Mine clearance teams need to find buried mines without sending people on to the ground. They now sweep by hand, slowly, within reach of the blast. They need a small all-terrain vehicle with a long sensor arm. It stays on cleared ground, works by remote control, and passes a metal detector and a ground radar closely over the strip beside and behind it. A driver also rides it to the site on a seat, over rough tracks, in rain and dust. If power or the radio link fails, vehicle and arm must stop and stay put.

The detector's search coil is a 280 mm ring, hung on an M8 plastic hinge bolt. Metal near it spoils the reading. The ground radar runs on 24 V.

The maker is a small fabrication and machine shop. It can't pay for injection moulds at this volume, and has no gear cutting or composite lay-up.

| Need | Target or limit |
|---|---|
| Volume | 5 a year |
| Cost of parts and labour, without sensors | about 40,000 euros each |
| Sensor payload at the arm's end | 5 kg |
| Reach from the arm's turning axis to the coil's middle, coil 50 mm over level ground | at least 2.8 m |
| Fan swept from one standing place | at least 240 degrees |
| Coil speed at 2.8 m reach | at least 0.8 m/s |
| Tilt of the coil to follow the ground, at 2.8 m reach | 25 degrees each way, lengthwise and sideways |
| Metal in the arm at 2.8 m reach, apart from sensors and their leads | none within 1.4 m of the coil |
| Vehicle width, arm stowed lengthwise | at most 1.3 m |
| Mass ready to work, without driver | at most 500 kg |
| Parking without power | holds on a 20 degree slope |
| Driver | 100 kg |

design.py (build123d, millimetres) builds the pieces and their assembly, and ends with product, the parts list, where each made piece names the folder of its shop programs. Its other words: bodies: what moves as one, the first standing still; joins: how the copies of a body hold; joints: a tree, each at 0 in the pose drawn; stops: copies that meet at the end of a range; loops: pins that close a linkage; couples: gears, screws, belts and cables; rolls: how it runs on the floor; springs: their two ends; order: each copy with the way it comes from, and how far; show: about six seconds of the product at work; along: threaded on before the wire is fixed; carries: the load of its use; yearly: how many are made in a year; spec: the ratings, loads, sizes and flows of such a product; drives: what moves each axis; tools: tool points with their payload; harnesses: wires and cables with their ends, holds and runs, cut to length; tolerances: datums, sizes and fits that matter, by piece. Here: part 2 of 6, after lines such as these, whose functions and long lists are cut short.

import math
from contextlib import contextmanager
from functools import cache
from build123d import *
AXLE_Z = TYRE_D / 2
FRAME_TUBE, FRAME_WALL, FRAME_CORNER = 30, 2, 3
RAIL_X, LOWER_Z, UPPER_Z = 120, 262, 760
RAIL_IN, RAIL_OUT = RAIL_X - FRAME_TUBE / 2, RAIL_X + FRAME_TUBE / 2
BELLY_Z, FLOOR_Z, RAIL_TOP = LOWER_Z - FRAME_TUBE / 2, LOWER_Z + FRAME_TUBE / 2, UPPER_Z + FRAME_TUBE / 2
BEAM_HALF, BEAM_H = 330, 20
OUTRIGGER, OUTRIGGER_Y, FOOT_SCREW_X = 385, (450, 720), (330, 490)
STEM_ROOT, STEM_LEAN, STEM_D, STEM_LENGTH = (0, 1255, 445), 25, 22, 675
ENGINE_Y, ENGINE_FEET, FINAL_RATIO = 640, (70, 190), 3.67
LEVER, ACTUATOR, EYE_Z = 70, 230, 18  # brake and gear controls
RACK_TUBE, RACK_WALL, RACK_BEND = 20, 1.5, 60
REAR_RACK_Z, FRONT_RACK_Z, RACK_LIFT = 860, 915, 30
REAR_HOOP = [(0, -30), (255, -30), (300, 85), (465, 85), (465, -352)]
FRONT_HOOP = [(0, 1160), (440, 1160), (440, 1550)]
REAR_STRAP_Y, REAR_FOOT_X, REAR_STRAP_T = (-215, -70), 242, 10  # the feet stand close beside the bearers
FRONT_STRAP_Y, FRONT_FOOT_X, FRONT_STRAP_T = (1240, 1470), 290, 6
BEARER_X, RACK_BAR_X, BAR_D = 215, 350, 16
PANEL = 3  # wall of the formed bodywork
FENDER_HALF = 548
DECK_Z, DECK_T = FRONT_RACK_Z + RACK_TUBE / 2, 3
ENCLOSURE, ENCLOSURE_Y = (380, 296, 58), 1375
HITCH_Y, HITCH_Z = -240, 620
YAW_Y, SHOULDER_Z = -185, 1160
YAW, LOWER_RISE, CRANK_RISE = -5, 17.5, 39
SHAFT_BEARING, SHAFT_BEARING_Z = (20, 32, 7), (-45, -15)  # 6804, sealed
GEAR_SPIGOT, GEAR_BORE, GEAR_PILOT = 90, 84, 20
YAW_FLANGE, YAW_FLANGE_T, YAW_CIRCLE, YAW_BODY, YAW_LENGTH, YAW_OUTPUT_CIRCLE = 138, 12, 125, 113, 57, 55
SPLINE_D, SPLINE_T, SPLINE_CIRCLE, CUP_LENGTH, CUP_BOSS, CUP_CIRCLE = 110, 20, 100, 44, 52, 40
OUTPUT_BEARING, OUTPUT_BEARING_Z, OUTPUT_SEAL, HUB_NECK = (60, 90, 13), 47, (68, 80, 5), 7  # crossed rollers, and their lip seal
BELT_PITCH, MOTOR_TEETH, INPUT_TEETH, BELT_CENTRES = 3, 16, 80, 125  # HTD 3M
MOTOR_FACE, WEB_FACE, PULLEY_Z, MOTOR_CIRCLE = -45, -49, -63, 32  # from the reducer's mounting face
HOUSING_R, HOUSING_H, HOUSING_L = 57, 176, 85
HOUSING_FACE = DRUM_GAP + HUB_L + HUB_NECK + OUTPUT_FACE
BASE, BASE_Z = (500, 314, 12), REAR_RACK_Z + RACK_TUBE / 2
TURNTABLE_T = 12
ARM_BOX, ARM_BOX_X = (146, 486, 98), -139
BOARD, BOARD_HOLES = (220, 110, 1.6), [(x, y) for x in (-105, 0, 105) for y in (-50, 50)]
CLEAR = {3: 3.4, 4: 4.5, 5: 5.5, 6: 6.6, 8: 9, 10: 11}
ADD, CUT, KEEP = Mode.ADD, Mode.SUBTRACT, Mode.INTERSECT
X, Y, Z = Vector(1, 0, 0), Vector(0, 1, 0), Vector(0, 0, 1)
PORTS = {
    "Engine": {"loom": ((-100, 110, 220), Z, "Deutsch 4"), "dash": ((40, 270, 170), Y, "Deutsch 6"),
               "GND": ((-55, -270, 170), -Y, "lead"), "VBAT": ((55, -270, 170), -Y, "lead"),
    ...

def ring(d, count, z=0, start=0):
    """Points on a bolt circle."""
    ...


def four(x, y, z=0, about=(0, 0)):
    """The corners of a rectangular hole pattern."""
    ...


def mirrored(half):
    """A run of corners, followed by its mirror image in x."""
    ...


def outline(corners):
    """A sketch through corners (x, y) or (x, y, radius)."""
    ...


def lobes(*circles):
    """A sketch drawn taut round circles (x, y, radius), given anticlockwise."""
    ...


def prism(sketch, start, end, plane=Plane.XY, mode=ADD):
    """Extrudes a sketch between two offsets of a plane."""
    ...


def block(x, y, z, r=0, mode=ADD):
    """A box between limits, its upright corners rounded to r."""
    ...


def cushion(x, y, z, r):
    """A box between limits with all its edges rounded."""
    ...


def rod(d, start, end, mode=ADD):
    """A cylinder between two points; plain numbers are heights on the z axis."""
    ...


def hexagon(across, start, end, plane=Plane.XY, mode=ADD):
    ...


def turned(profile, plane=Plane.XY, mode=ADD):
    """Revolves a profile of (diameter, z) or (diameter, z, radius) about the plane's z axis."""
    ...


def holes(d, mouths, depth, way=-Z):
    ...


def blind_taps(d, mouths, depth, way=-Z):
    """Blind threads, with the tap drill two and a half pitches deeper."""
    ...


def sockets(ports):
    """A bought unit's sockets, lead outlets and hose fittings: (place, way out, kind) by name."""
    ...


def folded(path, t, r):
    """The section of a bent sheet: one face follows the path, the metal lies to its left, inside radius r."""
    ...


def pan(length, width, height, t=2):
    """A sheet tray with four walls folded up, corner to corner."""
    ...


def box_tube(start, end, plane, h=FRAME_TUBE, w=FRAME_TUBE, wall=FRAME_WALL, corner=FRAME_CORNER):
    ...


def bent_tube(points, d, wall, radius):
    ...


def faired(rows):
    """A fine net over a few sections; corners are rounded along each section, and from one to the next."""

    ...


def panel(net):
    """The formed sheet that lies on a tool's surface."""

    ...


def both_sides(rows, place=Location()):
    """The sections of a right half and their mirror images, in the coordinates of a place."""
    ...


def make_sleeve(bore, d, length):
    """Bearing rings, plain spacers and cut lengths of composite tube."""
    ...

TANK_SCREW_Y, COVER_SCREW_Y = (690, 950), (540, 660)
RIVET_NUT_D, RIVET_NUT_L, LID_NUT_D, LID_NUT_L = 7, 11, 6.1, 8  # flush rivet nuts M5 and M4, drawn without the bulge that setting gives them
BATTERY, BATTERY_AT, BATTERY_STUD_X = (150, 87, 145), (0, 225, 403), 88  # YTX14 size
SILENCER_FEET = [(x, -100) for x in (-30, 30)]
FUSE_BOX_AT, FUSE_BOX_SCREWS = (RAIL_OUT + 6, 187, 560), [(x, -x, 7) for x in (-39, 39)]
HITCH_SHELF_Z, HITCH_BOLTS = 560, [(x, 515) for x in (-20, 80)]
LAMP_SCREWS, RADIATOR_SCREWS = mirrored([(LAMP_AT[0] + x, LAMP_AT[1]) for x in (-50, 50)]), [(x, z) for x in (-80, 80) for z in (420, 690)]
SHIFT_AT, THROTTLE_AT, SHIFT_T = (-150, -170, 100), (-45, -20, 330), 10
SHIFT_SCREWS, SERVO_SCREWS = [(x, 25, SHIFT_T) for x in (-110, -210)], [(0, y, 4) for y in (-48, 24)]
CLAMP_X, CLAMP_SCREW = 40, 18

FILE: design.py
def make_grip():
    with BuildPart() as grip:  # on the 22 mm bar; z = 0 at its end
        turned([(0, 4), (34, 4, 2), (34, -6), (30, -8), (32, -60), (30, -116), (44, -118), (44, -122), (STEM_D - 0.7, -122), (STEM_D - 0.7, 0), (0, 0)])
    return grip.part


def make_lever_pod():
    with BuildPart() as pod:
        cushion((-22, 26), (-22, 22), (-165, -125), 8)
        cushion((15, 66), (-18, 18), (-175, -130), 6)
        prism(outline([(50, -140), (62, -140), (78, -90, 30), (72, 0, 3), (64, 0, 3), (68, -88, 30)]), -5, 5, Plane.XZ)
        prism(outline([(-18, -150), (-18, -138), (-34, -128, 6), (-38, -98, 2), (-44, -98, 2), (-42, -136, 10)]), -9, 9, Plane.XZ)  # thumb lever
        for side in (-1, 1):
            cushion((-8, 10), sorted((side * 18, side * 27)), (-153, -137), 3)  # switches
        rod(STEM_D, -180, -120, CUT)
        sockets(PORTS["Lever pod"])
    return pod.part


def make_instrument_pod():
    with BuildPart() as pod:
        block((-52, 52), (10, 50), (0, 3), 4)
        cushion((-80, 80), (32, 110), (-48, 8), 16)
        block((-55, 55), (53, 92), (6, 8), 8, CUT)
        holes(CLEAR[6], [(x, CLAMP_SCREW, 3) for x in (-CLAMP_X, CLAMP_X)], 3)
        sockets(PORTS["Instrument pod"])
    return pod.part


# ================================================================ remote controls: origin on the lever's pivot, z outward
# The spring applies the brake: 404 N as drawn, and 318 N with the pedal down. The actuator draws it back, and a magnet holds it there only while it has current
BRAKE_SPRING_D, BRAKE_SPRING_WIRE, BRAKE_SPRING_COILS, BRAKE_SPRING_FREE = 41, 4.5, 20, 250
RAM_Z, RAM_COLLAR, BODY_SEAT, RAM_SEAT, BRAKE_STROKE = 24, -22, 48, -26, 20
BRAKE_SPRING_LENGTH = ACTUATOR + RAM_SEAT - BODY_SEAT


def actuator_body(motor_y):
    prism(lobes((0, 0, 9), (20, 0, 9)), EYE_Z + 0.2, EYE_Z + 11.8)
    cushion((11, 45), (-17, motor_y + 18), (7, 41), 5)
    rod(28, (40, 0, RAM_Z), (175, 0, RAM_Z))
    rod(32, (40, motor_y, RAM_Z), (115, motor_y, RAM_Z))
    rod(8.04, 0, 30, CUT)
    holes(14.1, [(175, 0, RAM_Z)], 125, -X)


def make_actuator_body():
    with BuildPart() as body:
        actuator_body(34)
        sockets(PORTS["Actuator body"])
    return body.part


def make_brake_actuator():
    with BuildPart() as body:
        actuator_body(44)
        rod(BRAKE_SPRING_D + 1, (BODY_SEAT - 5, 0, RAM_Z), (BODY_SEAT, 0, RAM_Z))
        sockets(PORTS["Brake actuator"])
    return body.part


def make_actuator_rod():
    with BuildPart() as ram:
        rod(14, (-155, 0, RAM_Z), (-16, 0, RAM_Z))
        prism(lobes((0, 0, 9), (-16, 0, 5)), EYE_Z + 0.2, EYE_Z + 11.8)
        rod(8.04, 0, 30, CUT)
    return ram.part


def make_brake_rod():
    with BuildPart() as ram:
        add(make_actuator_rod())
        rod(22, (RAM_COLLAR, 0, RAM_Z), (-16, 0, RAM_Z))
        block((RAM_SEAT + 1, RAM_COLLAR), (-7, 7), (RAM_Z - 8, RAM_Z))  # flats for the spring seat's slot
    return ram.part


def make_brake_spring():
    return make_sleeve(BRAKE_SPRING_D - 2 * BRAKE_SPRING_WIRE, BRAKE_SPRING_D, BRAKE_SPRING_LENGTH)


SEAT_SLOT = 14.5
SPRING_SEAT = [(SEAT_SLOT, 0), (42, 0), (42, 5), (41, 5.5), (22.4, 5.5), (22.4, RAM_COLLAR - RAM_SEAT), (SEAT_SLOT, RAM_COLLAR - RAM_SEAT)]


def make_spring_seat():
    """Slips on to the rod from the side while the spring is held back; the rod's collar then sinks into it."""
    with BuildPart() as washer:
        turned(SPRING_SEAT)
        block((0, 25), (-SEAT_SLOT / 2, SEAT_SLOT / 2), (0, 6), mode=CUT)
    return washer.part


def make_actuator_post():
    with BuildPart() as post:
        rod(20, 0, EYE_Z)
        rod(6, 0, EYE_Z, CUT)
    return post.part


def control_lever(pedal):
    with BuildPart() as lever:
        prism(lobes((0, 0, 15), (0, LEVER, 10)), 6, EYE_Z)
        rod(14, -30, 6)
        if pedal:
            prism(lobes((0, 0, 13), (45, 25, 8)), 7, 17)
            cushion((28, 68), (26, 36), (4, 70), 3)
        holes(6, [(0, LEVER, EYE_Z)], 12)
    return lever.part


def make_shift_lever():
    return control_lever(False)


def make_brake_pedal():
    return control_lever(True)


BRAKE_AT, CYLINDER_SCREWS = (275, 700, FLOOR_Z + 2 + 55), [(x, 0) for x in (-90, -40)]
BRAKE_FEET = [(y - BRAKE_AT[1], -50, FOOT_SCREW_X[0] - BRAKE_AT[0]) for y in OUTRIGGER_Y]


def make_master_cylinder():
    with BuildPart() as cylinder:
        cushion((-110, 22), (-20, 20), (-42, -5), 5)
        rod(30, (-80, 15, -24), (-80, 60, -24))
        holes(14.1, [(0, 0, -5)], 26)
        holes(6, [(*p, -5) for p in CYLINDER_SCREWS], 14)
        sockets(PORTS["Master cylinder"])
    return cylinder.part


def make_brake_bracket():
    with BuildPart() as bracket:
        prism(folded([(88, -5), (-55, -5), (-55, 70)][::-1], 5, 6), -265, 35, Plane.YZ)
        holes(16, [(0, 0, 0)], 5)
        holes(CLEAR[6], [(*p, 0) for p in (*CYLINDER_SCREWS, (-ACTUATOR, LEVER))], 5)
        holes(CLEAR[5], BRAKE_FEET, 5, -Y)
    return bracket.part


def make_shift_bracket():
    with BuildPart() as bracket:
        prism(outline([(-95, 12, 6), (-95, 40, 6), (-215, 85, 8), (-245, 85, 8), (-245, 50, 8), (-222, 12, 6)]), 0, SHIFT_T)
        holes(CLEAR[6], [*SHIFT_SCREWS, (-ACTUATOR, LEVER, SHIFT_T)], SHIFT_T)
        holes(11, [(-ACTUATOR, LEVER, 0)], SHIFT_T - 5, Z)
    return bracket.part


def make_throttle_servo():
    with BuildPart() as servo:
        block((-15, 15), (-42, 18), (0, 52), 3)
        block((-15, 15), (-54, 30), (0, 4), 3)
        rod(8.1, 0, 21, CUT)
        rod(20.2, 9.9, 14.1, CUT)
        holes(CLEAR[4], SERVO_SCREWS, 4)
        sockets(PORTS["Throttle servo"])
    return servo.part


def make_servo_output():
    with BuildPart() as output:
        rod(8, 0, 20)
        rod(20, 10, 14)
        hexagon(5, -8, 0)
    return output.part


def make_throttle_spindle():
    with BuildPart() as spindle:
        rod(8, -40, 0)
        rod(18, -9, -6)
        hexagon(5, -8, 0, mode=CUT)
    return spindle.part


# ================================================================ the vehicle's other units, bought
FILLER_Y, TANK_FLOOR, TANK_TOP = 810, 715, 990
CAP_Z, NECK_TOP, CAP_GASKET = TANK_TOP + PANEL + 2, TANK_TOP + 20, 2  # the cap seals on the neck, clear of the cover
TANK_POSTS = [(0, FILLER_Y + y, TANK_TOP) for y in (-52, 52)]
TANK_HALF, TANK_ENDS, TANK_ROOF, TANK_ROUND = 150, (636, 1010), 962, 55  # it holds 20 litres
TANK_WAIST, TANK_GAP = 102, 5  # to the recesses for its screws, and to the fender
TANK_TIE_Y = 850
SHIELD_GAP, SHIELD_T = 5, 1
SHIELD_SCREWS = four(70, 130, TANK_FLOOR - SHIELD_GAP, (0, 820))


def make_fuel_tank():
    with BuildPart() as tank:
        cushion((-TANK_HALF, TANK_HALF), TANK_ENDS, (RAIL_TOP, TANK_ROOF), TANK_ROUND)
        block((-TANK_HALF, TANK_HALF), (TANK_TIE_Y - 15, TANK_TIE_Y + 15), (RAIL_TOP, RAIL_TOP + 12), mode=CUT)  # bridges the loom's tie on the rail
        cushion((-98, 98), (665, 975), (TANK_FLOOR, 830), 20)
        for y in TANK_SCREW_Y:
            for side in (-1, 1):
                block(sorted((side * TANK_WAIST, side * 2 * TANK_HALF)), (y - 18, y + 18), (RAIL_TOP, TANK_ROOF), 16, CUT)
            block((-132, 132), (y - 14, y + 14), (RAIL_TOP, RAIL_TOP + 6), 5)
        turned([(0, 870), (46, 870), (46, TANK_TOP), (36, TANK_TOP), (36, NECK_TOP), (28, NECK_TOP), (28, TANK_ROOF), (0, TANK_ROOF)], Plane((0, FILLER_Y, 0)))
        for x, y, z in TANK_POSTS:
            rod(16, (x, y, 870), (x, y, z))
        for x, y, z in SHIELD_SCREWS:
            rod(14, (x, y, z), (x, y, TANK_FLOOR + 5))
        holes(5, TANK_POSTS, 12)
        holes(5, SHIELD_SCREWS, 10, Z)
        holes(CLEAR[5], [(x, y, RAIL_TOP + 6) for x in (-RAIL_X, RAIL_X) for y in TANK_SCREW_Y], 6)
        sockets(PORTS["Fuel tank"])
    return tank.part


def make_heat_shield():
    """Bright sheet between the tank and the cylinder head and header, with air on both sides."""
    with BuildPart() as shield:
        block((-98, 98), (655, 980), (TANK_FLOOR - SHIELD_GAP - SHIELD_T, TANK_FLOOR - SHIELD_GAP), 12)
        holes(CLEAR[5], SHIELD_SCREWS, SHIELD_T)
    return shield.part


def make_fuel_cap():
    roof = NECK_TOP + CAP_GASKET - CAP_Z
    with BuildPart() as cap:
        turned([(36, 0), (70, 0), (66, 20, 6), (0, 20), (0, roof), (36, roof)])
        with BuildSketch(), PolarLocations(38, 10):  # finger grips
            Circle(6)
        extrude(amount=20, mode=CUT)
    return cap.part


def make_cap_gasket():
    return make_sleeve(26, 36, 1.25 * CAP_GASKET)  # the neck squeezes it by a fifth


def make_radiator():
    with BuildPart() as radiator:
        cushion((-100, 100), (-50, 0), (400, 710), 6)
        turned([(0, 45), (190, 45), (180, 85), (80, 85), (80, 105), (0, 105)], Plane((0, 0, 610), z_dir=-Y))
        holes(6, [(x, 0, z) for x, z in RADIATOR_SCREWS], 14, -Y)
        sockets(PORTS["Radiator"])
    return radiator.part


CAN_X, CAN_Z, HEADER_X, HEADER_Z = 20, AXLE_Z + 325, 55, AXLE_Z + 340
TAIL_PIPE = [(CAN_X, -197, CAN_Z), (-50, -197, CAN_Z), (-165, -197, 570), (-175, -340, 520)]  # out past the hitch, to the rear and downward


def make_silencer():
    with BuildPart() as silencer:
        turned([(0, -220), (50, -220, 8), (50, -186), (125, -180, 10), (125, 140, 10), (0, 150)], Plane((CAN_X, 0, CAN_Z), z_dir=Y))
        bent_tube(TAIL_PIPE, 32, 1.5, 45)
        rod(34, (HEADER_X, 130, HEADER_Z), (HEADER_X, ENGINE_Y + 73, HEADER_Z))
        rod(44, (HEADER_X, 160, HEADER_Z), (HEADER_X, ENGINE_Y + 50, HEADER_Z))  # lagging
        block((-45, 45), (-115, -85), (HITCH_SHELF_Z, HEADER_Z - 30), 4)
        holes(8, [(*p, HITCH_SHELF_Z) for p in SILENCER_FEET], 18, Z)
    return silencer.part


def battery(size, posts):
    length, width, high = size
    with BuildPart() as case:
        block((-length / 2, length / 2), (-width / 2, width / 2), (0, high), 5)
        for x, y in posts:
            rod(14, (x, y, high), (x, y, high + POST_FACE))
            rod(5, (x, y, high), (x, y, high + POST_FACE + POST_STUD))
    return case.part


POST_FACE, POST_STUD, RING_T = 4, 10, 0.8  # M5 terminal studs, and the ring terminals on them
VEHICLE_POSTS, ARM_POSTS = [(-55, 28), (55, 28)], [(-60, -55), (-60, 55)]


def make_vehicle_battery():
    return battery(BATTERY, VEHICLE_POSTS)


def make_fuse_box():
    with BuildPart() as box:
        block((-46, 46), (-46, 46), (0, 7), 6)
        block((-33, 33), (-40, 40), (7, 42), 6)
        rod(36, 42, 48)
        cushion((-6, 6), (-22, 22), (44, 62), 3)
        holes(CLEAR[5], FUSE_BOX_SCREWS, 7)
        sockets(PORTS["Fuse box"])
    return box.part


def make_headlamp():
    with BuildPart() as lamp:
        cushion((-78, 78), (0, 66), (-40, 36), 18)
        holes(6, [(x, 0, 0) for x in (-50, 50)], 14, Y)
        sockets(PORTS["Headlamp"])
    return lamp.part


TAIL_LAMP_Y, TAIL_LAMP_SCREWS = -290, [(x, 0, 0) for x in (-40, 40)]


def make_tail_lamp():
    with BuildPart() as lamp:
        cushion((-60, 60), (-13, 13), (0, 36), 8)
        holes(4, TAIL_LAMP_SCREWS, 12, Z)
        sockets(PORTS["Tail lamp"])
    return lamp.part


SEAT = [(5, 120, 850), (30, 140, 876), (120, 150, 880), (260, 150, 866), (400, 146, 862), (500, 140, 884), (570, 140, 925), (602, 142, 943)]  # y, half width, top
SEAT_Z, SEAT_REST_Y, SEAT_SCREWS = 800, 120, four(60, 130, 800, (0, 220))


def make_seat():
    with BuildPart() as saddle:
        sections = []
        for y, half, top in SEAT:
            edge = min(0.62 * (top - SEAT_Z), 70)
            sections.append(Plane.XZ.offset(-y) * outline(mirrored([(half, SEAT_Z), (half - 8, top, edge)])))
        loft(sections)
        for side in (-1, 1):
            rod(26, (side * RAIL_X, 500, RAIL_TOP), (side * RAIL_X, 500, SEAT_Z + 1))  # rubber feet
        holes(6, SEAT_SCREWS, 14, Z)
        sockets(PORTS["Seat"])
    return saddle.part


# ================================================================ bodywork: sections of the forming tools, from the middle outward
def section(x, run):
    return [(x, y, z) for y, z in run]


REAR_TUNNEL = [(-278, 720), (-256, 797), (-236, 797), (-210, 797), (-150, 797), (20, 797), (150, 797), (240, 797), (400, 797), (500, 797), (540, 510)]
REAR_WING = [(-388, 750), (-358, 827), (-325, 827), (-290, 827), (-150, 827), (20, 827), (140, 827), (225, 812), (300, 727), (350, 590), (375, 520)]
REAR_FENDER = [
    *(section(x, REAR_TUNNEL) for x in (0, 80)),
    [(112, -284, 720), (122, -258, 797), (132, -236, 797), *section(145, REAR_TUNNEL[3:])],
    [(135, -320, 725), (150, -285, 797), (160, -252, 797), *section(165, REAR_TUNNEL[3:])],
    [(175, -380, 745), (192, -345, 827), (200, -305, 827), (200, -260, 827), *section(200, REAR_WING[4:])],
    *(section(x, REAR_WING) for x in (240, 330)),
    [(420, -378, 750), (410, -348, 827), (408, -318, 827), *section(408, REAR_WING[3:])],
    [(468, -362, 745), (452, -336, 825), (446, -312, 827), *section(442, REAR_WING[3:])],
    [(508, -332, 735), (485, -310, 815), (474, -286, 832), *section(468, [(-260, 840), (-150, 843), (20, 843), (148, 841), (236, 824), (315, 734), (366, 592), (390, 520)])],
    [(545, -290, 722), (521, -270, 795), (515, -252, 820), *section(518, [(-228, 833), (-150, 838), (20, 837), (145, 833), (230, 816), (307, 730), (358, 590), (382, 520)])],
    [(570, -258, 705), (555, -243, 748), (553, -228, 764), *section(556, [(-205, 776), (-150, 786), (20, 784), (130, 778), (196, 760), (264, 690), (308, 580), (330, 520)])],
    section(600, [(-235, 680), (-222, 677), (-210, 674), (-192, 669), (-150, 658), (20, 616), (110, 594), (160, 580), (210, 565), (250, 540), (280, 515)]),
]
REAR_FENDER_AT, REAR_FENDER_END = Pos(0, -392, 783) * Rot(-14, 0, 0), 790

FRONT_TUNNEL = [(1705, 755), (1655, 860), (1590, 882), (1530, 882), (1400, 882), (1200, 882), (1100, 882), (980, 882), (800, 882), (690, 882), (650, 510)]
FRONT_WING = [(1700, 755), (1648, 860), (1585, 882), (1530, 882), (1400, 882), (1200, 882), (1080, 882), (965, 852), (880, 750), (848, 605), (832, 535)]
FRONT_FENDER = [
    *(section(x, FRONT_TUNNEL) for x in (0, 90, 150, 180)),
    *(section(x, FRONT_WING) for x in (215, 250, 330)),
    [(415, 1680, 750), (402, 1630, 856), (400, 1575, 882), *section(400, FRONT_WING[3:])],
    [(460, 1635, 742), (444, 1595, 848), (438, 1555, 878), (436, 1515, 882), *section(436, FRONT_WING[4:])],
    [(500, 1575, 730), (480, 1548, 835), (470, 1512, 872), *section(462, [(1475, 889), (1390, 897), (1200, 898), (1072, 896), (952, 864), (865, 757), (832, 607), (816, 535)])],
    [(540, 1510, 715), (520, 1490, 808), (514, 1462, 852), *section(516, [(1430, 876), (1360, 890), (1200, 892), (1078, 888), (960, 856), (873, 752), (840, 605), (824, 535)])],
    [(570, 1465, 700), (557, 1448, 752), (555, 1425, 785), *section(556, [(1398, 808), (1340, 826), (1210, 830), (1100, 820), (1000, 792), (925, 715), (895, 595), (880, 535)])],
    section(600, [(1435, 675), (1418, 670), (1400, 665), (1378, 660), (1330, 648), (1230, 625), (1140, 605), (1070, 590), (1010, 575), (965, 555), (935, 535)]),
]
FRONT_FENDER_AT, FRONT_FENDER_END = Pos(0, 1690, 820) * Rot(14.5, 0, 0), -899
FRONT_DECK_TOP = FRONT_RACK_Z - RACK_LIFT

TANK_CROWN = [(606, 860), (622, 950), (720, TANK_TOP), (770, TANK_TOP), (850, TANK_TOP), (900, TANK_TOP), (1060, 950), (1115, 860)]
TANK_COVER = [
    *(section(x, TANK_CROWN) for x in (0, 45, 75)),
    [(140, 610, 860), (130, 628, 940), (140, 720, 978), (146, 770, 982), (150, 850, 982), (150, 900, 978), (140, 1045, 938), (150, 1100, 860)],
    [(168, 625, 850), (176, 650, 855), (190, 720, 860), (198, 770, 860), (204, 850, 860), (204, 900, 860), (195, 1030, 855), (182, 1075, 850)],
]
TANK_COVER_Z = FRONT_DECK_TOP + 1

SIDE_COVER_X, SIDE_COVER_DEPTH = 158, 32
SIDE_COVER = [(405, 585), (815, 570), (765, 900), (430, 815)]  # corners, y and z
SIDE_VENTS, VENT_L, VENT_W = [(590, 656), (680, 656)], 70, 12
FENDER_WELL, WELL_D = Pos(280, 975, 847) * Rot(31, 0, 0), 50


def local(place, points):
    return [Plane(place).to_local_coords(Vector(p)) for p in points]


def stem_at(z):
    """Where the steering stem passes a height."""
    return (0, STEM_ROOT[1] - (z - STEM_ROOT[2]) * math.tan(math.radians(STEM_LEAN)), z)


def upright_holes(place, sizes):
    """Points of the vehicle, by the size of their holes, as (diameter, point, way in) of a panel."""
    origin, tip = local(place, [(0, 0, 0), -Z])
    return [(d, at, tip - origin) for d, points in sizes.items() for at in local(place, points)]


def pierce(openings):
    for d, at, way in openings:
        holes(d, [at - way * 30], 60, way)


LOOM_HOLE, LEAD_HOLE = (-70, 1128), (400, -150)
REAR_FEET, FRONT_FEET = ([(x, y) for x in (-half, half) for y in rows] for half, rows in ((REAR_FOOT_X, REAR_STRAP_Y), (FRONT_FOOT_X, FRONT_STRAP_Y)))
REAR_FENDER_HOLES = upright_holes(REAR_FENDER_AT, {17: [(*p, 830) for p in REAR_FEET], 7: SEAT_SCREWS, 24: [(75, -150, SEAT_Z), (-45, -145, SEAT_Z), (*LEAD_HOLE, 830)]})
FRONT_FENDER_HOLES = upright_holes(FRONT_FENDER_AT, {17: [(*p, FRONT_DECK_TOP) for p in FRONT_FEET],
                                                     50: [stem_at(FRONT_DECK_TOP), *((*p, FRONT_DECK_TOP) for p in mirrored([LOOM_HOLE]))]})
WELL_AT, WELL_BELOW = local(FRONT_FENDER_AT, [FENDER_WELL.position, (FENDER_WELL * Pos(-Z)).position])
FRONT_FENDER_HOLES.append((WELL_D, WELL_AT, WELL_BELOW - WELL_AT))
TANK_BAY_HALF, TANK_BAY_END = TANK_HALF + TANK_GAP, local(FRONT_FENDER_AT, [(0, TANK_ENDS[1] + TANK_GAP, FRONT_DECK_TOP)])[0]  # under the tank cover
TANK_COVER_HOLES = upright_holes(Pos(0, 0, TANK_COVER_Z), {38: [(0, FILLER_Y, TANK_TOP), stem_at(962)], 6.6: TANK_POSTS})


@cache
def rear_fender_skin():
    return faired(both_sides(REAR_FENDER, REAR_FENDER_AT))


def make_rear_fender():
    with BuildPart() as fender:
        panel(rear_fender_skin())
        block((-FENDER_HALF, FENDER_HALF), (-100, REAR_FENDER_END), (0, 400), mode=KEEP)
        pierce(REAR_FENDER_HOLES)
    return fender.part


@cache
def front_fender_skin():
    return faired(both_sides(FRONT_FENDER, FRONT_FENDER_AT))


def make_front_fender():
    with BuildPart() as fender:
        panel(front_fender_skin())
        block((-FENDER_HALF, FENDER_HALF), (FRONT_FENDER_END, 100), (0, 400), mode=KEEP)
        block((-TANK_BAY_HALF, TANK_BAY_HALF), (FRONT_FENDER_END - 100, TANK_BAY_END.Y), (0, 400), TANK_ROUND, CUT)
        pierce(FRONT_FENDER_HOLES)
    return fender.part


@cache
def tank_cover_skin():
    return faired(both_sides(TANK_COVER, Pos(0, 0, TANK_COVER_Z)))


def make_tank_cover():
    with BuildPart() as cover:
        panel(tank_cover_skin())
        split(bisect_by=Plane.XY)
        pierce(TANK_COVER_HOLES)
    return cover.part


@cache
def side_cover_skin(side):
    """A shallow dish over the four corners, in its own plane."""
    a, b, c, d = (Vector(side * y, z) for y, z in SIDE_COVER)
    steps = (0, 0.1, 0.2, 0.3, 0.7, 0.8, 0.9, 1)
    rise = {0: -8, 0.1: SIDE_COVER_DEPTH - 6, 0.9: SIDE_COVER_DEPTH - 6, 1: -8}
    return faired([[(a + (b - a) * u) * (1 - v) + (d + (c - d) * u) * v + Z * (rise.get(u, SIDE_COVER_DEPTH) + rise.get(v, SIDE_COVER_DEPTH) - SIDE_COVER_DEPTH)
                    for u in steps] for v in steps])


def side_cover_holes(side):
    return [(6.6, Vector(side * y, UPPER_Z, SIDE_COVER_DEPTH), -Z) for y in COVER_SCREW_Y]


def side_cover(side):
    with BuildPart() as cover:
        panel(side_cover_skin(side))
        split(bisect_by=Plane.XY)
        pierce(side_cover_holes(side))
        with BuildSketch(), Locations([(side * y, z) for y, z in SIDE_VENTS]):
            SlotOverall(VENT_L, VENT_W)
        extrude(amount=2 * SIDE_COVER_DEPTH, mode=CUT)
    return cover.part


def make_right_side_cover():
    return side_cover(1)


def make_left_side_cover():
    return side_cover(-1)


def make_fender_well():
    with BuildPart() as well:
        turned([(0, -22), (WELL_D - 4, -22), (WELL_D + 3, -3), (WELL_D, -3), (WELL_D, PANEL), (64, PANEL), (62, PANEL + 2), (WELL_D - 5, PANEL + 2), (WELL_D - 9, -20), (0, -20)])
    return well.part


def make_cover_spacer():
    return make_sleeve(6, 12, SIDE_COVER_X + SIDE_COVER_DEPTH - RAIL_OUT)


FOOTWELL_X = (225, 545)
FOOTWELL = [(-260, 308), (-235, 110), (-180, 0), (180, 0), (235, 110), (260, 308)]


def make_footwell():
    with BuildPart() as well:
        prism(folded(FOOTWELL, 2, 4), *FOOTWELL_X, Plane.YZ)
        with BuildSketch():  # drain slots
            with Locations((440, 0)), GridLocations(0, 40, 1, 5):
                SlotOverall(140, 14)
        extrude(amount=2, mode=CUT)
        holes(CLEAR[5], [(x, y - sum(OUTRIGGER_Y) / 2, 2) for x in FOOT_SCREW_X for y in OUTRIGGER_Y], 2)
    return well.part


# ================================================================ racks, hitch and front deck
def hoop_path(half):
    """Round a rack from the middle of one side; the ends leave a root gap for the weld."""
    return [(x, y, 0) for x, y in mirrored([(0.5, half[0][1]), *half[1:]])]


GRAB_RAIL = mirrored([(255, 0, 0), (255, 0, 72)])
GRAB_BEND = 35


def make_rear_hoop():
    with BuildPart() as hoop:
        bent_tube(hoop_path(REAR_HOOP), RACK_TUBE, RACK_WALL, RACK_BEND)
    return hoop.part


def make_front_hoop():
    with BuildPart() as hoop:
        bent_tube(hoop_path(FRONT_HOOP), RACK_TUBE, RACK_WALL, RACK_BEND)
    return hoop.part


def make_rack_bar():
    return make_sleeve(BAR_D - 2 * RACK_WALL, BAR_D, REAR_HOOP[3][1] - REAR_HOOP[4][1] - RACK_TUBE)


def make_grab_rail():
    with BuildPart() as rail:
        bent_tube(GRAB_RAIL, BAR_D, 2, GRAB_BEND)
    return rail.part


BASE_BOLT_Y = (-108, -36, 36, 108)


def make_rack_bearer():
    with BuildPart() as bearer:
        block((-15, 15), (REAR_HOOP[4][1] + RACK_TUBE / 2, REAR_HOOP[0][1] - RACK_TUBE / 2), (-10, 10))
        holes(8, [(0, YAW_Y + y, 10) for y in BASE_BOLT_Y], 20)
    return bearer.part


def rack_strap(half, width, t, foot_x):
    with BuildPart() as strap:
        block((-half, half), (-width / 2, width / 2), (-t, 0))
        holes(CLEAR[8], [(x, 0, 0) for x in (-foot_x, foot_x)], t)
    return strap.part


def make_rear_rack_strap():
    return rack_strap(REAR_FOOT_X + 18, 40, REAR_STRAP_T, REAR_FOOT_X)


def make_front_rack_strap():
    return rack_strap(FRONT_HOOP[1][0] + 5, 25, FRONT_STRAP_T, FRONT_FOOT_X)


def make_rack_spacer():
    return make_sleeve(10, 22, RACK_LIFT - RACK_TUBE / 2 - FRONT_STRAP_T)


def make_rear_rack_spacer():
    return make_sleeve(10, 22, RACK_LIFT - RACK_TUBE / 2 - REAR_STRAP_T)


def make_deck_spacer():
    return make_sleeve(10, 22, RACK_TUBE)


CUP_AT, CUP_SCREW_Y = (410, 5), (-18, 18)
BOTTLE_CUP = [(0, 0), (84, 0), (86, 1), (86, 51), (84, 52), (75, 52), (74, 51), (74, 6), (0, 6)]


def make_cup_plate():
    with BuildPart() as plate:
        block((RACK_BAR_X - CUP_AT[0] - 5, REAR_HOOP[3][0] - CUP_AT[0] + 5), (-28, 28), (-6, 0), 5)
        holes(5, [(0, y, 0) for y in CUP_SCREW_Y], 6)
    return plate.part


def make_bottle_cup():
    with BuildPart() as cup:
        turned(BOTTLE_CUP)
        holes(CLEAR[5], [(0, y, 6) for y in CUP_SCREW_Y], 6)
    return cup.part


def make_lamp_tab():
    with BuildPart() as tab:
        block((-52, 52), (-10, 70), (-3, 0), 5)
        holes(CLEAR[4], TAIL_LAMP_SCREWS, 3)
        rod(11, -3, 0, CUT)
    return tab.part


def make_hitch_bracket():
    """Stands across the tail, x to the right and y up, with the fitting's seat at its origin."""
    with BuildPart() as bracket:
        prism(outline([(-110, 25, 8), (-110, -20, 8), (-45, -35, 8), (-45, -125, 8), (235, -125, 8), (235, -88, 8), (170, -88, 8), (170, -18, 8), (270, -18, 8), (270, 25, 8)]), -12, 0)
        block((62, 140), (-88, -8), (-12, 0), 8, CUT)
        holes(CLEAR[8], [(x, z - HITCH_Z, 0) for x, z in HITCH_BOLTS], 12)
        holes(CLEAR[10], [(0, 0, 0)], 12)
    return bracket.part


HITCH_FITTING = [(0, 0), (62, 0), (64, 1), (64, 22), (44, 32), (44, 190), (58, 204), (58, 290), (48, 300), (48, 325), (36, 335), (36, 352), (30, 355), (4.6, 355), (0, 351)]
HITCH_GROOVES, HITCH_GROOVE_D, HITCH_GROOVE_W = range(216, 280, 15), 52, 4


def make_hitch_fitting():
    with BuildPart() as fitting:
        turned(HITCH_FITTING)
        for z in HITCH_GROOVES:
            add(Pos(0, 0, z) * make_sleeve(HITCH_GROOVE_D, 70, HITCH_GROOVE_W), mode=CUT)
        blind_taps(10, [(0, 0, 0)], 22, Z)
    return fitting.part


MODEM_AT, FRONT_AERIAL, WHIP_AT, STOP_AT = (-385, 1425), (-294, 1334), (0, 1635), (-235, 1190)
BOOM_END = WHIP_AT[1] + 24
ENCLOSURE_SCREWS, MODEM_SCREWS = four(165, 120), [(0, y, 0) for y in (-60, 60)]


def make_aerial_boom():
    with BuildPart() as boom:  # under the deck's tongue
        box_tube(-BOOM_END, -FRONT_HOOP[2][1] - RACK_TUBE / 2, Plane.XZ, BEAM_H)
        holes(CLEAR[8], [(*WHIP_AT, BEAM_H / 2)], FRAME_WALL)
        holes(15, [(*WHIP_AT, -BEAM_H / 2)], FRAME_WALL, Z)
    return boom.part


def make_front_deck():
    with BuildPart() as deck:
        prism(outline(mirrored([(150, 1200, 20), (200, 1150, 20), (465, 1150, 70), (465, 1540, 30), (45, 1560, 20), (30, 1665, 20)])), 0, DECK_T)
        holes(CLEAR[8], [(x, y, DECK_T) for x, y in FRONT_FEET], DECK_T)
        holes(CLEAR[8], [(*WHIP_AT, DECK_T), *((*p, DECK_T) for p in mirrored([FRONT_AERIAL]))], DECK_T)
        holes(RIVET_NUT_D, [(x, ENCLOSURE_Y + y, DECK_T) for x, y, _ in ENCLOSURE_SCREWS], DECK_T)
        holes(CLEAR[4], [(x, y + p[1], DECK_T) for x, y in mirrored([MODEM_AT]) for p in MODEM_SCREWS], DECK_T)
        holes(CLEAR[4], [(STOP_AT[0] + x, STOP_AT[1], DECK_T) for x in (-15, 15)], DECK_T)
    return deck.part


def lid_screws(size):
    """Where the screws pass a box's two long walls: (mouth, way out)."""
    length, width, high = size
    if length > width:
        return [(Vector(x * length, side * width / 2, high - 9), Y * side) for side in (-1, 1) for x in (-0.42, 0.42)]
    return [(Vector(side * length / 2, y * width, high - 9), X * side) for side in (-1, 1) for y in (-0.28, 0.28)]


def box_lid(size):
    """Lies open side up, as it is folded."""
    with BuildPart() as lid:
        pan(size[0] + 4.6, size[1] + 4.6, 22)
        for mouth, way in lid_screws(size):
            holes(CLEAR[4], [(mouth.X, mouth.Y, 13)], 3, way)
    return lid.part


def lid_gasket(size):
    """Foam tape 3 thick round the inside of a lid; the rim of the box squeezes it to 2."""
    x, y = size[0] / 2 - 0.3, size[1] / 2 - 0.3
    with BuildPart() as gasket:
        block((-x, x), (-y, y), (0, 3))
        block((9 - x, x - 9), (9 - y, y - 9), (0, 3), mode=CUT)
    return gasket.part


RIDER_X = 30
ENCLOSURE_GROMMETS = [*(((x, -ENCLOSURE[1] / 2, 23), -Y) for x in (LOOM_HOLE[0], RIDER_X)), *(((side * ENCLOSURE[0] / 2, -110, 23), X * side) for side in (-1, 1))]
ENCLOSURE_BOARD = Pos(0, 45, 8)


def electronics_box(size, feet, board, grommets):
    with BuildPart() as box:  # a bead of sealant in each corner is left off
        pan(*size)
        holes(CLEAR[5], feet, 2, Z)
        holes(4.2, [(board * Pos(x, y, -board.position.Z)).position for x, y in BOARD_HOLES], 2, Z)
        for mouth, way in lid_screws(size):
            holes(LID_NUT_D, [mouth], 2, -way)
        for mouth, way in grommets:
            holes(25, [mouth], 2, -way)
    return box.part


def make_front_enclosure():
    return electronics_box(ENCLOSURE, ENCLOSURE_SCREWS, ENCLOSURE_BOARD, ENCLOSURE_GROMMETS)


def make_enclosure_lid():
    return box_lid(ENCLOSURE)


def make_enclosure_lid_gasket():
    return lid_gasket(ENCLOSURE)


def make_controller_board():
    with BuildPart() as board:
        block((-BOARD[0] / 2, BOARD[0] / 2), (-BOARD[1] / 2, BOARD[1] / 2), (0, BOARD[2]))
        holes(3.2, [(*p, 0) for p in BOARD_HOLES], BOARD[2], Z)
    return board.part


def make_deck_radio():
    with BuildPart() as radio:
        block((-65, 65), (-85, 85), (0, 36), 10)
        fillet(radio.edges().group_by(Axis.Z)[-1], 4)
        holes(4, MODEM_SCREWS, 10, Z)
        sockets(PORTS["Deck radio"])
    return radio.part


def make_modem_aerial():
    with BuildPart() as aerial:
        turned([(0, 0), (42, 0), (42, 108, 4), (0, 108)])
        holes(8, [(0, 0, 0)], 16, Z)
        sockets(PORTS["Modem aerial"])
    return aerial.part


def make_whip_aerial():
    with BuildPart() as aerial:
        turned([(0, 0), (36, 0), (36, 18), (28, 30), (0, 30)])
        turned([(0, 20), (24, 20), (20, 590, 6), (0, 590)], Plane.XY.rotated((4, 0, 0)))
        holes(8, [(0, 0, 0)], 16, Z)
        sockets(PORTS["Whip aerial"])
    return aerial.part


def make_stop_button():
    with BuildPart() as button:
        block((-25, 25), (-25, 25), (0, 36), 6)
        turned([(0, 36), (20, 36), (20, 44), (38, 44), (38, 54, 6), (0, 56)])
        holes(4, [(x, 0, 0) for x in (-15, 15)], 10, Z)
        sockets(PORTS["Stop button"])
    return button.part


# ================================================================ the three base drives
# Origin on the reducer's mounting face, z toward its output, the motor toward +y
SHAFT_D, SHAFT_BORE, SHAFT_FLAT, GENERATOR_L, SHAFT_END = 20, 15, 9, 18, 22
CLIP_GROOVE, CLIP_GROOVE_W, CLIP_T = 19, 1.3, 1.2  # DIN 471, 20 x 1.2
RETAINER_CIRCLE, RETAINER_Z = 46, SHAFT_BEARING_Z[1] + SHAFT_BEARING[2] + 0.1
MOTOR_PILOT = 23.5


def flatted_bore(d, flat, start, end):
    with BuildSketch() as bore:
        Circle(d / 2)
        with Locations((flat, 0)):
            Rectangle(d, d, align=(Align.MIN, Align.CENTER), mode=CUT)
    prism(bore.sketch, start, end, mode=CUT)


def case_bolts(circle, z):
    return ring(circle, 12, z)


def make_yaw_reducer():
    """Circular spline and the outer ring of the crossed-roller bearing."""
    with BuildPart() as case:
        turned([(GEAR_BORE, -3), (GEAR_SPIGOT - 0.04, -3), (GEAR_SPIGOT - 0.04, 0), (YAW_FLANGE, 0), (YAW_FLANGE, YAW_FLANGE_T), (YAW_BODY, YAW_FLANGE_T), (YAW_BODY, YAW_LENGTH - 1),
                (GEAR_BORE + 3, YAW_LENGTH - 1), (GEAR_BORE + 3, YAW_LENGTH - 6), (GEAR_BORE + 12, YAW_LENGTH - 10.5), (GEAR_BORE + 3, YAW_LENGTH - 15),
                (GEAR_BORE + 3, YAW_FLANGE_T), (GEAR_BORE, YAW_FLANGE_T)])
        holes(CLEAR[6], case_bolts(YAW_CIRCLE, YAW_FLANGE_T), YAW_FLANGE_T)
    return case.part


def make_yaw_flexspline():
    """Flexspline cup and output flange, the inner ring of the crossed-roller bearing."""
    cup = GEAR_BORE - 0.1
    with BuildPart() as output:
        turned([(cup - 2, -2), (cup, -2), (cup, YAW_LENGTH - 19), (cup + 3, YAW_LENGTH - 19), (cup + 3, YAW_LENGTH - 15), (cup + 12, YAW_LENGTH - 10.5), (cup + 3, YAW_LENGTH - 6),
                (cup + 3, YAW_LENGTH), (GEAR_PILOT, YAW_LENGTH), (GEAR_PILOT, YAW_LENGTH - 22), (cup - 2, YAW_LENGTH - 22)])
        holes(10, ring(YAW_OUTPUT_CIRCLE, 8, YAW_LENGTH), 16)
    return output.part


def make_shoulder_reducer():
    """The circular spline."""
    with BuildPart() as spline:
        turned([(GEAR_BORE, -3), (GEAR_SPIGOT - 0.04, -3), (GEAR_SPIGOT - 0.04, 0), (SPLINE_D - 0.04, 0), (SPLINE_D - 0.04, SPLINE_T - 0.5), (SPLINE_D - 1, SPLINE_T), (GEAR_BORE, SPLINE_T)])
        holes(CLEAR[5], case_bolts(SPLINE_CIRCLE, SPLINE_T), SPLINE_T)
    return spline.part


def make_shoulder_flexspline():
    cup = GEAR_BORE - 0.1
    with BuildPart() as spline:
        turned([(cup - 2, -2), (cup, -2), (cup, CUP_LENGTH - 2, 3), (CUP_BOSS, CUP_LENGTH - 2), (CUP_BOSS, CUP_LENGTH), (GEAR_PILOT, CUP_LENGTH), (GEAR_PILOT, CUP_LENGTH - 16),
                (CUP_BOSS, CUP_LENGTH - 16), (CUP_BOSS, CUP_LENGTH - 3), (cup - 2, CUP_LENGTH - 3, 2)])
        holes(8, ring(CUP_CIRCLE, 8, CUP_LENGTH), 16)
    return spline.part


def make_wave_generator():
    plug = GEAR_BORE - 2.2
    with BuildPart() as generator:
        turned([(0, 0), (plug, 0), (plug, 9), (30, 9), (30, GENERATOR_L), (0, GENERATOR_L)])
        flatted_bore(SHAFT_D, SHAFT_FLAT, 0, GENERATOR_L)
    return generator.part


def make_generator_spacer():
    """From the upper bearing's inner ring to the wave generator; with the circlip it takes the gear's thrust either way."""
    return make_sleeve(SHAFT_D + 0.1, 23.5, -SHAFT_BEARING_Z[1] - SHAFT_BEARING[2])


def make_circlip():
    with BuildPart() as clip:
        with BuildSketch():
            with Locations((-0.5, 0)):
                Circle(CLIP_GROOVE / 2 + 2.1)
            with Locations((CLIP_GROOVE / 2 + 1.6, 0)):
                Rectangle(4, 11)
                Rectangle(8, 3, mode=CUT)
                with GridLocations(0, 7, 1, 2):
                    Circle(1, mode=CUT)
            Circle(CLIP_GROOVE / 2, mode=CUT)
        extrude(amount=CLIP_T)
    return clip.part

def roller_ring(d, play):
    """One ring of a crossed-roller bearing, from its seat to the rollers' track."""
    inner, outer, width = OUTPUT_BEARING
    track = (inner + outer) / 2 - 3 + play
    with BuildPart() as race:
        turned([(d, 0), (track, 0), (track, 2.5), (track + 8, width / 2), (track, width - 2.5), (track, width), (d, width)])
    return race.part


def make_output_bearing_inner_ring():
    return roller_ring(OUTPUT_BEARING[0], 0)


def make_output_bearing_outer_ring():
    return roller_ring(OUTPUT_BEARING[1], 0.1)


COLLAR = (SHAFT_BEARING_Z[0] + SHAFT_BEARING[2], SHAFT_BEARING_Z[1])
SHAFT_SEAT = SHAFT_D + 0.011  # k6, for the bearings
INPUT_SHAFT = [(SHAFT_BORE, PULLEY_Z), (SHAFT_D - 1, PULLEY_Z), (SHAFT_D - 0.02, PULLEY_Z + 0.5), (SHAFT_D - 0.02, COLLAR[0] - 9), (SHAFT_SEAT, COLLAR[0] - 8), (SHAFT_SEAT, COLLAR[0]),
               (23.5, COLLAR[0]), (23.5, COLLAR[1]), (SHAFT_SEAT, COLLAR[1]), (SHAFT_SEAT, SHAFT_END - 0.5), (SHAFT_D - 1, SHAFT_END), (SHAFT_BORE, SHAFT_END)]


def make_input_shaft():
    with BuildPart() as shaft:
        turned(INPUT_SHAFT)
        for flat in ((PULLEY_Z, PULLEY_Z + 12), (0, SHAFT_END)):
            block((SHAFT_FLAT, 15), (-10, 10), flat, mode=CUT)
        turned([(CLIP_GROOVE, GENERATOR_L), (22, GENERATOR_L), (22, GENERATOR_L + CLIP_GROOVE_W), (CLIP_GROOVE, GENERATOR_L + CLIP_GROOVE_W)], mode=CUT)
    return shaft.part


def make_shaft_spacer():
    return make_sleeve(28, 31.8, COLLAR[1] - COLLAR[0])


def make_bearing_retainer():
    with BuildPart() as retainer:
        turned([(28, 0), (58, 0), (58, 2), (28, 2)])
        holes(CLEAR[4], ring(RETAINER_CIRCLE, 3, 2, 90), 2)
    return retainer.part


def pulley_d(teeth):
    return teeth * BELT_PITCH / math.pi - 0.76


def pulley_teeth(teeth, start, end):
    with BuildSketch() as toothed:
        Circle(pulley_d(teeth) / 2)
        with PolarLocations(pulley_d(teeth) / 2 - 0.3, teeth):
            Circle(0.95, mode=CUT)
    prism(toothed.sketch, start, end)


def make_input_pulley():
    with BuildPart() as pulley:
        pulley_teeth(INPUT_TEETH, 0, 12)
        flatted_bore(SHAFT_D, SHAFT_FLAT, 0, 12)
        holes(4, [(SHAFT_FLAT, 0, 6)], 30, X)
    return pulley.part


def make_set_screw():
    with BuildPart() as screw:
        rod(4, -16, 0)
        hexagon(2, -2, 0, mode=CUT)
    return screw.part


def make_motor_pulley():
    with BuildPart() as pulley:
        pulley_teeth(MOTOR_TEETH, 1, 11)
        for z in (0, 11):
            rod(18, z, z + 1)
        flatted_bore(8.04, 3.52, 0, 12)  # the flat drives it, and retaining compound keeps it on
    return pulley.part


def make_toothed_belt():
    large, small = pulley_d(INPUT_TEETH) / 2, pulley_d(MOTOR_TEETH) / 2
    with BuildPart() as belt:  # its teeth are left off
        prism(lobes((0, 0, large + 1.3), (0, BELT_CENTRES, small + 1.3)), 1.5, 10.5)
        prism(lobes((0, 0, large), (0, BELT_CENTRES, small)), 0, 12, mode=CUT)
    return belt.part


SHOULDER_MOTOR, YAW_MOTOR = (50, 108, 50), (40, 71, 28)  # diameter, length, and that of encoder and brake behind it


def servo_motor(d, length, tail, ports):
    with BuildPart() as motor:
        turned([(8.06, -2), (21.96, -2), (21.96, 0), (d, 0), (d, length), (d - 8, length), (d - 8, length + 2), (d - 4, length + 2), (d - 4, length + tail, 2),
                (0, length + tail), (0, length + tail - 3), (8.06, length + tail - 3), (8.06, length - 8), (d - 6, length - 8), (d - 6, 9), (8.06, 9)])
        holes(4, ring(MOTOR_CIRCLE, 4), 8, Z)
        sockets(ports)
    return motor.part


def servo_rotor(d, length, tail):
    with BuildPart() as rotor:
        rod(8, PULLEY_Z - MOTOR_FACE, length + tail - 4)
        rod(d - 7, 9.1, length - 8.1)
        block((3.5, 5), (-4, 4), (PULLEY_Z - MOTOR_FACE, PULLEY_Z + 12 - MOTOR_FACE), mode=CUT)
    return rotor.part


def make_shoulder_motor():
    return servo_motor(*SHOULDER_MOTOR, PORTS["Shoulder motor"])


def make_shoulder_rotor():
    return servo_rotor(*SHOULDER_MOTOR)


def make_yaw_motor():
    return servo_motor(*YAW_MOTOR, PORTS["Yaw motor"])


def make_yaw_rotor():
    return servo_rotor(*YAW_MOTOR)


def input_bore():
    """The reducer's H7 register, the retainer's recess and the seat of both shaft bearings."""
    spigot, outer = GEAR_SPIGOT, SHAFT_BEARING[1]
    return [(spigot + 1, 0), (spigot, -0.5), (spigot, RETAINER_Z), (outer + 1, RETAINER_Z), (outer, RETAINER_Z - 0.5), (outer, SHAFT_BEARING_Z[0]), (28, SHAFT_BEARING_Z[0]), (28, WEB_FACE)]


# ---------------------------------------------------------------- yaw: the reducer stands on its output, and its case carries the turntable
YAW_FACE_Z = BASE_Z + BASE[2] + YAW_LENGTH
YAW_SEAT, YAW_REGISTER = MOTOR_FACE + TURNTABLE_T, 50
YAW_HOUSING = [*input_bore(), (YAW_REGISTER - 1, WEB_FACE), (YAW_REGISTER - 0.04, WEB_FACE + 0.5), (YAW_REGISTER - 0.04, YAW_SEAT),
               (141, YAW_SEAT), (142, YAW_SEAT + 0.5), (142, -0.5), (141, 0)]
# Both shoulder housings are lined up and screwed to the turntable, and their dowel holes are then reamed together with it
FOOT_SCREWS, FOOT_DOWELS, DOWEL = four(46, 12, 0, (0, HOUSING_FACE + 24)), [(x, HOUSING_FACE + 24) for x in (-46, 46)], 6
MOTOR_PLATE_SCREWS = four(28, 18, 0, (0, BELT_CENTRES))
BELT_COVER_SCREWS = [(x, y, 0) for x in (-41, 41) for y in (-39, 100)]
ARM_BOX_SCREWS, TABLE_SCREWS = four(45, 205), [p for p in case_bolts(YAW_CIRCLE, 0) if abs(p[1]) > 1]
CHARGER_AT, CHARGER_SCREWS, JUNCTION_AT = (183, 98), four(52, 45), (104, -12)
# Three degrees beyond each end of the yaw range the dog under the turntable meets a buffer on the stop block, which saves the wires
YAW_RANGE = (-45, 225)
STOP_BLOCK, STOP_BLOCK_X, STOP_BOLT_Y, STOP_BEVEL = (25, 49, 80), -85, (-14, 14), 25
BUFFER_D, BUFFER_H, BUFFER_STUD, BUFFER_Z, DOG_D, DOG_H, DOG_R = 30, 30, 10, 70, 20, 25, 90
BUFFER_SEATS = [((0, side * STOP_BLOCK[1] / 2, BUFFER_Z), (Y * side).rotate(Axis.Z, -side * STOP_BEVEL)) for side in (-1, 1)]
DOGS = ring(2 * DOG_R, 1, 0, -sum(YAW_RANGE) / 2)
TUBE_SEAL, COVER_H, COVER_ROOF, LID_SEAM, COVER_END = (14, 22, 4), 23, 2.5, 44, 158


def make_base_plate():
    length, width, t = BASE
    with BuildPart() as plate:
        block((-length / 2, length / 2), (-width / 2, width / 2), (0, t), 20)
        holes(CLEAR[8], [(x, y, t) for x in (-BEARER_X, BEARER_X) for y in BASE_BOLT_Y], t)
        holes(15, [(x, y, t) for x in (-BEARER_X, BEARER_X) for y in BASE_BOLT_Y], 8)
        holes(CLEAR[10], ring(YAW_OUTPUT_CIRCLE, 8, t, YAW), t)
        holes(16, [(0, 0, t)], t)
        holes(CLEAR[10], [(STOP_BLOCK_X, y, t) for y in STOP_BOLT_Y], t)
        holes(4, [(CHARGER_AT[0] + x, CHARGER_AT[1] + y, t) for x, y, _ in CHARGER_SCREWS], t)
        holes(4, [(JUNCTION_AT[0], JUNCTION_AT[1] + y, t) for y in (-24, 24)], t)
        holes(20, [(*JUNCTION_AT, t)], t)
    return plate.part


def make_cable_tube():
    """Centres the reducer on the base plate, and keeps the wires off the input shaft."""
    top = BASE[2] + YAW_LENGTH - PULLEY_Z + 12
    with BuildPart() as tube:
        turned([(12, 0), (15.4, 0), (16.03, 1), (16.03, BASE[2]), (19.96, BASE[2]), (19.96, BASE[2] + 8), (18, BASE[2] + 9), (TUBE_SEAL[0], BASE[2] + 9),
                (TUBE_SEAL[0], top - 1), (TUBE_SEAL[0] - 0.8, top), (12, top)])
    return tube.part


def make_stop_block():
    """Its bevelled ends point the buffers along the dog's path."""
    length, width, high = STOP_BLOCK
    with BuildPart() as stop:
        block((-length / 2, length / 2), (-width, width), (0, high))
        blind_taps(10, [(0, y, 0) for y in STOP_BOLT_Y], 22, Z)
        for at, out in BUFFER_SEATS:
            split(bisect_by=Plane(at, z_dir=-out))
            blind_taps(8, [at], BUFFER_STUD + 1, -out)
    return stop.part


def make_buffer():
    with BuildPart() as buffer:
        turned([(0, -BUFFER_STUD), (8, -BUFFER_STUD), (8, 0), (BUFFER_D, 0), (BUFFER_D, BUFFER_H, 2), (0, BUFFER_H)])
    return buffer.part


def make_yaw_dog():
    return make_sleeve(CLEAR[10], DOG_D, DOG_H)


def make_yaw_housing():
    with BuildPart() as housing:
        turned(YAW_HOUSING)
        holes(6, case_bolts(YAW_CIRCLE, 0), -YAW_SEAT)
        blind_taps(4, ring(RETAINER_CIRCLE, 3, RETAINER_Z, 90), 10)
    return housing.part


def make_turntable():
    end, wing = HOUSING_FACE + HOUSING_L, ARM_BOX_X - 58
    half = [(HOUSING_R, 62, 20), (HOUSING_R, end, 3), (-HOUSING_R, end, 3), (-HOUSING_R, 222, 8), (wing, 222, 10), (wing, 188, 10), (-HOUSING_R, 150, 20), (-HOUSING_R, 62, 20)]
    half = [(76, 28, 40), *half, (-76, 28, 40)]
    with BuildPart() as table:
        prism(outline(half + [(x, -y, r) for x, y, r in reversed(half)]), -TURNTABLE_T, 0)
        rod(YAW_REGISTER, -TURNTABLE_T, 0, CUT)
        holes(46, [(0, BELT_CENTRES, 0)], TURNTABLE_T)
        holes(CLEAR[6], TABLE_SCREWS, TURNTABLE_T)
        holes(CLEAR[8], [(x, side * y, 0) for x, y, _ in FOOT_SCREWS for side in (-1, 1)], TURNTABLE_T)
        holes(DOWEL - 0.02, [(x, side * y, 0) for x, y in FOOT_DOWELS for side in (-1, 1)], TURNTABLE_T)
        holes(4, MOTOR_PLATE_SCREWS + BELT_COVER_SCREWS, TURNTABLE_T)
        holes(5, [(ARM_BOX_X + x, y, 0) for x, y, _ in ARM_BOX_SCREWS], TURNTABLE_T)
        holes(10, DOGS, TURNTABLE_T)
    return table.part


def motor_holes(z):
    """Oversize for the motor's 22 mm pilot and M4 screws: it slides 0.75 each way to tension the belt."""
    holes(MOTOR_PILOT, [(0, BELT_CENTRES, z)], 4)
    holes(CLEAR[5], [(x, y + BELT_CENTRES, z) for x, y, _ in ring(MOTOR_CIRCLE, 4)], 4)


def make_motor_plate():
    with BuildPart() as plate:
        block((-35, 35), (BELT_CENTRES - 26, BELT_CENTRES + 26), (WEB_FACE, MOTOR_FACE), 6)
        motor_holes(MOTOR_FACE)
        holes(CLEAR[4], [(x, y, MOTOR_FACE) for x, y, _ in MOTOR_PLATE_SCREWS], 4)
    return plate.part


def make_belt_cover():
    """A hood over the large pulley, with the cable tube's seal, and two walls that lift past the shoulder motor."""
    eaves = COVER_H - COVER_ROOF
    with BuildPart() as cover:
        prism(outline(mirrored([(47, -45, 8), (47, COVER_END)])), 0, COVER_H)
        prism(outline(mirrored([(44, -42, 5), (44, COVER_END)])), 0, eaves, mode=CUT)
        for x, y, _ in BELT_COVER_SCREWS:
            rod(10, (x, y, 0), (x, y, eaves))
        block((-44, 44), (LID_SEAM - 3, LID_SEAM + 6), (eaves - 2, eaves))  # the lid laps this ledge
        block((-50, 50), (LID_SEAM, COVER_END), (eaves, COVER_H), mode=CUT)
        holes(CLEAR[4], BELT_COVER_SCREWS, COVER_H, Z)
        rod(TUBE_SEAL[1] + 6, COVER_H, COVER_H + TUBE_SEAL[2])
        rod(TUBE_SEAL[1] - 0.3, COVER_H, COVER_H + TUBE_SEAL[2], CUT)
        rod(16, 0, COVER_H, CUT)
    return cover.part


def make_belt_lid():
    """Slides out sideways from under the shoulder motor, to set the belt."""
    eaves, start = COVER_H - COVER_ROOF, LID_SEAM + 0.3
    with BuildPart() as lid:
        prism(outline([(start, eaves), (COVER_END + 0.3, eaves), (COVER_END + 0.3, 0), (COVER_END + 3, 0), (COVER_END + 3, COVER_H, 3), (start, COVER_H)]), -47, 47, Plane.YZ)
        holes(CLEAR[4], [p for p in BELT_COVER_SCREWS if p[1] > start], COVER_H, Z)
    return lid.part


def make_charger():
    with BuildPart() as charger:
        block((-62, 62), (-55, 55), (0, 30), 16)
        holes(CLEAR[4], CHARGER_SCREWS, 30, Z)
        holes(8, [(x, y, 30) for x, y, _ in CHARGER_SCREWS], 9)
        sockets(PORTS["Charger"])
    return charger.part


def make_junction_box():
    with BuildPart() as box:
        block((-16, 16), (-32, 32), (0, 46), 4)
        holes(CLEAR[4], [(0, y, 0) for y in (-24, 24)], 46, Z)
        holes(8, [(0, y, 46) for y in (-24, 24)], 25)
        sockets(PORTS["Junction box"])
    return box.part


# ---------------------------------------------------------------- shoulder
AERIAL_SEAT, AERIAL_Z = -52, -62
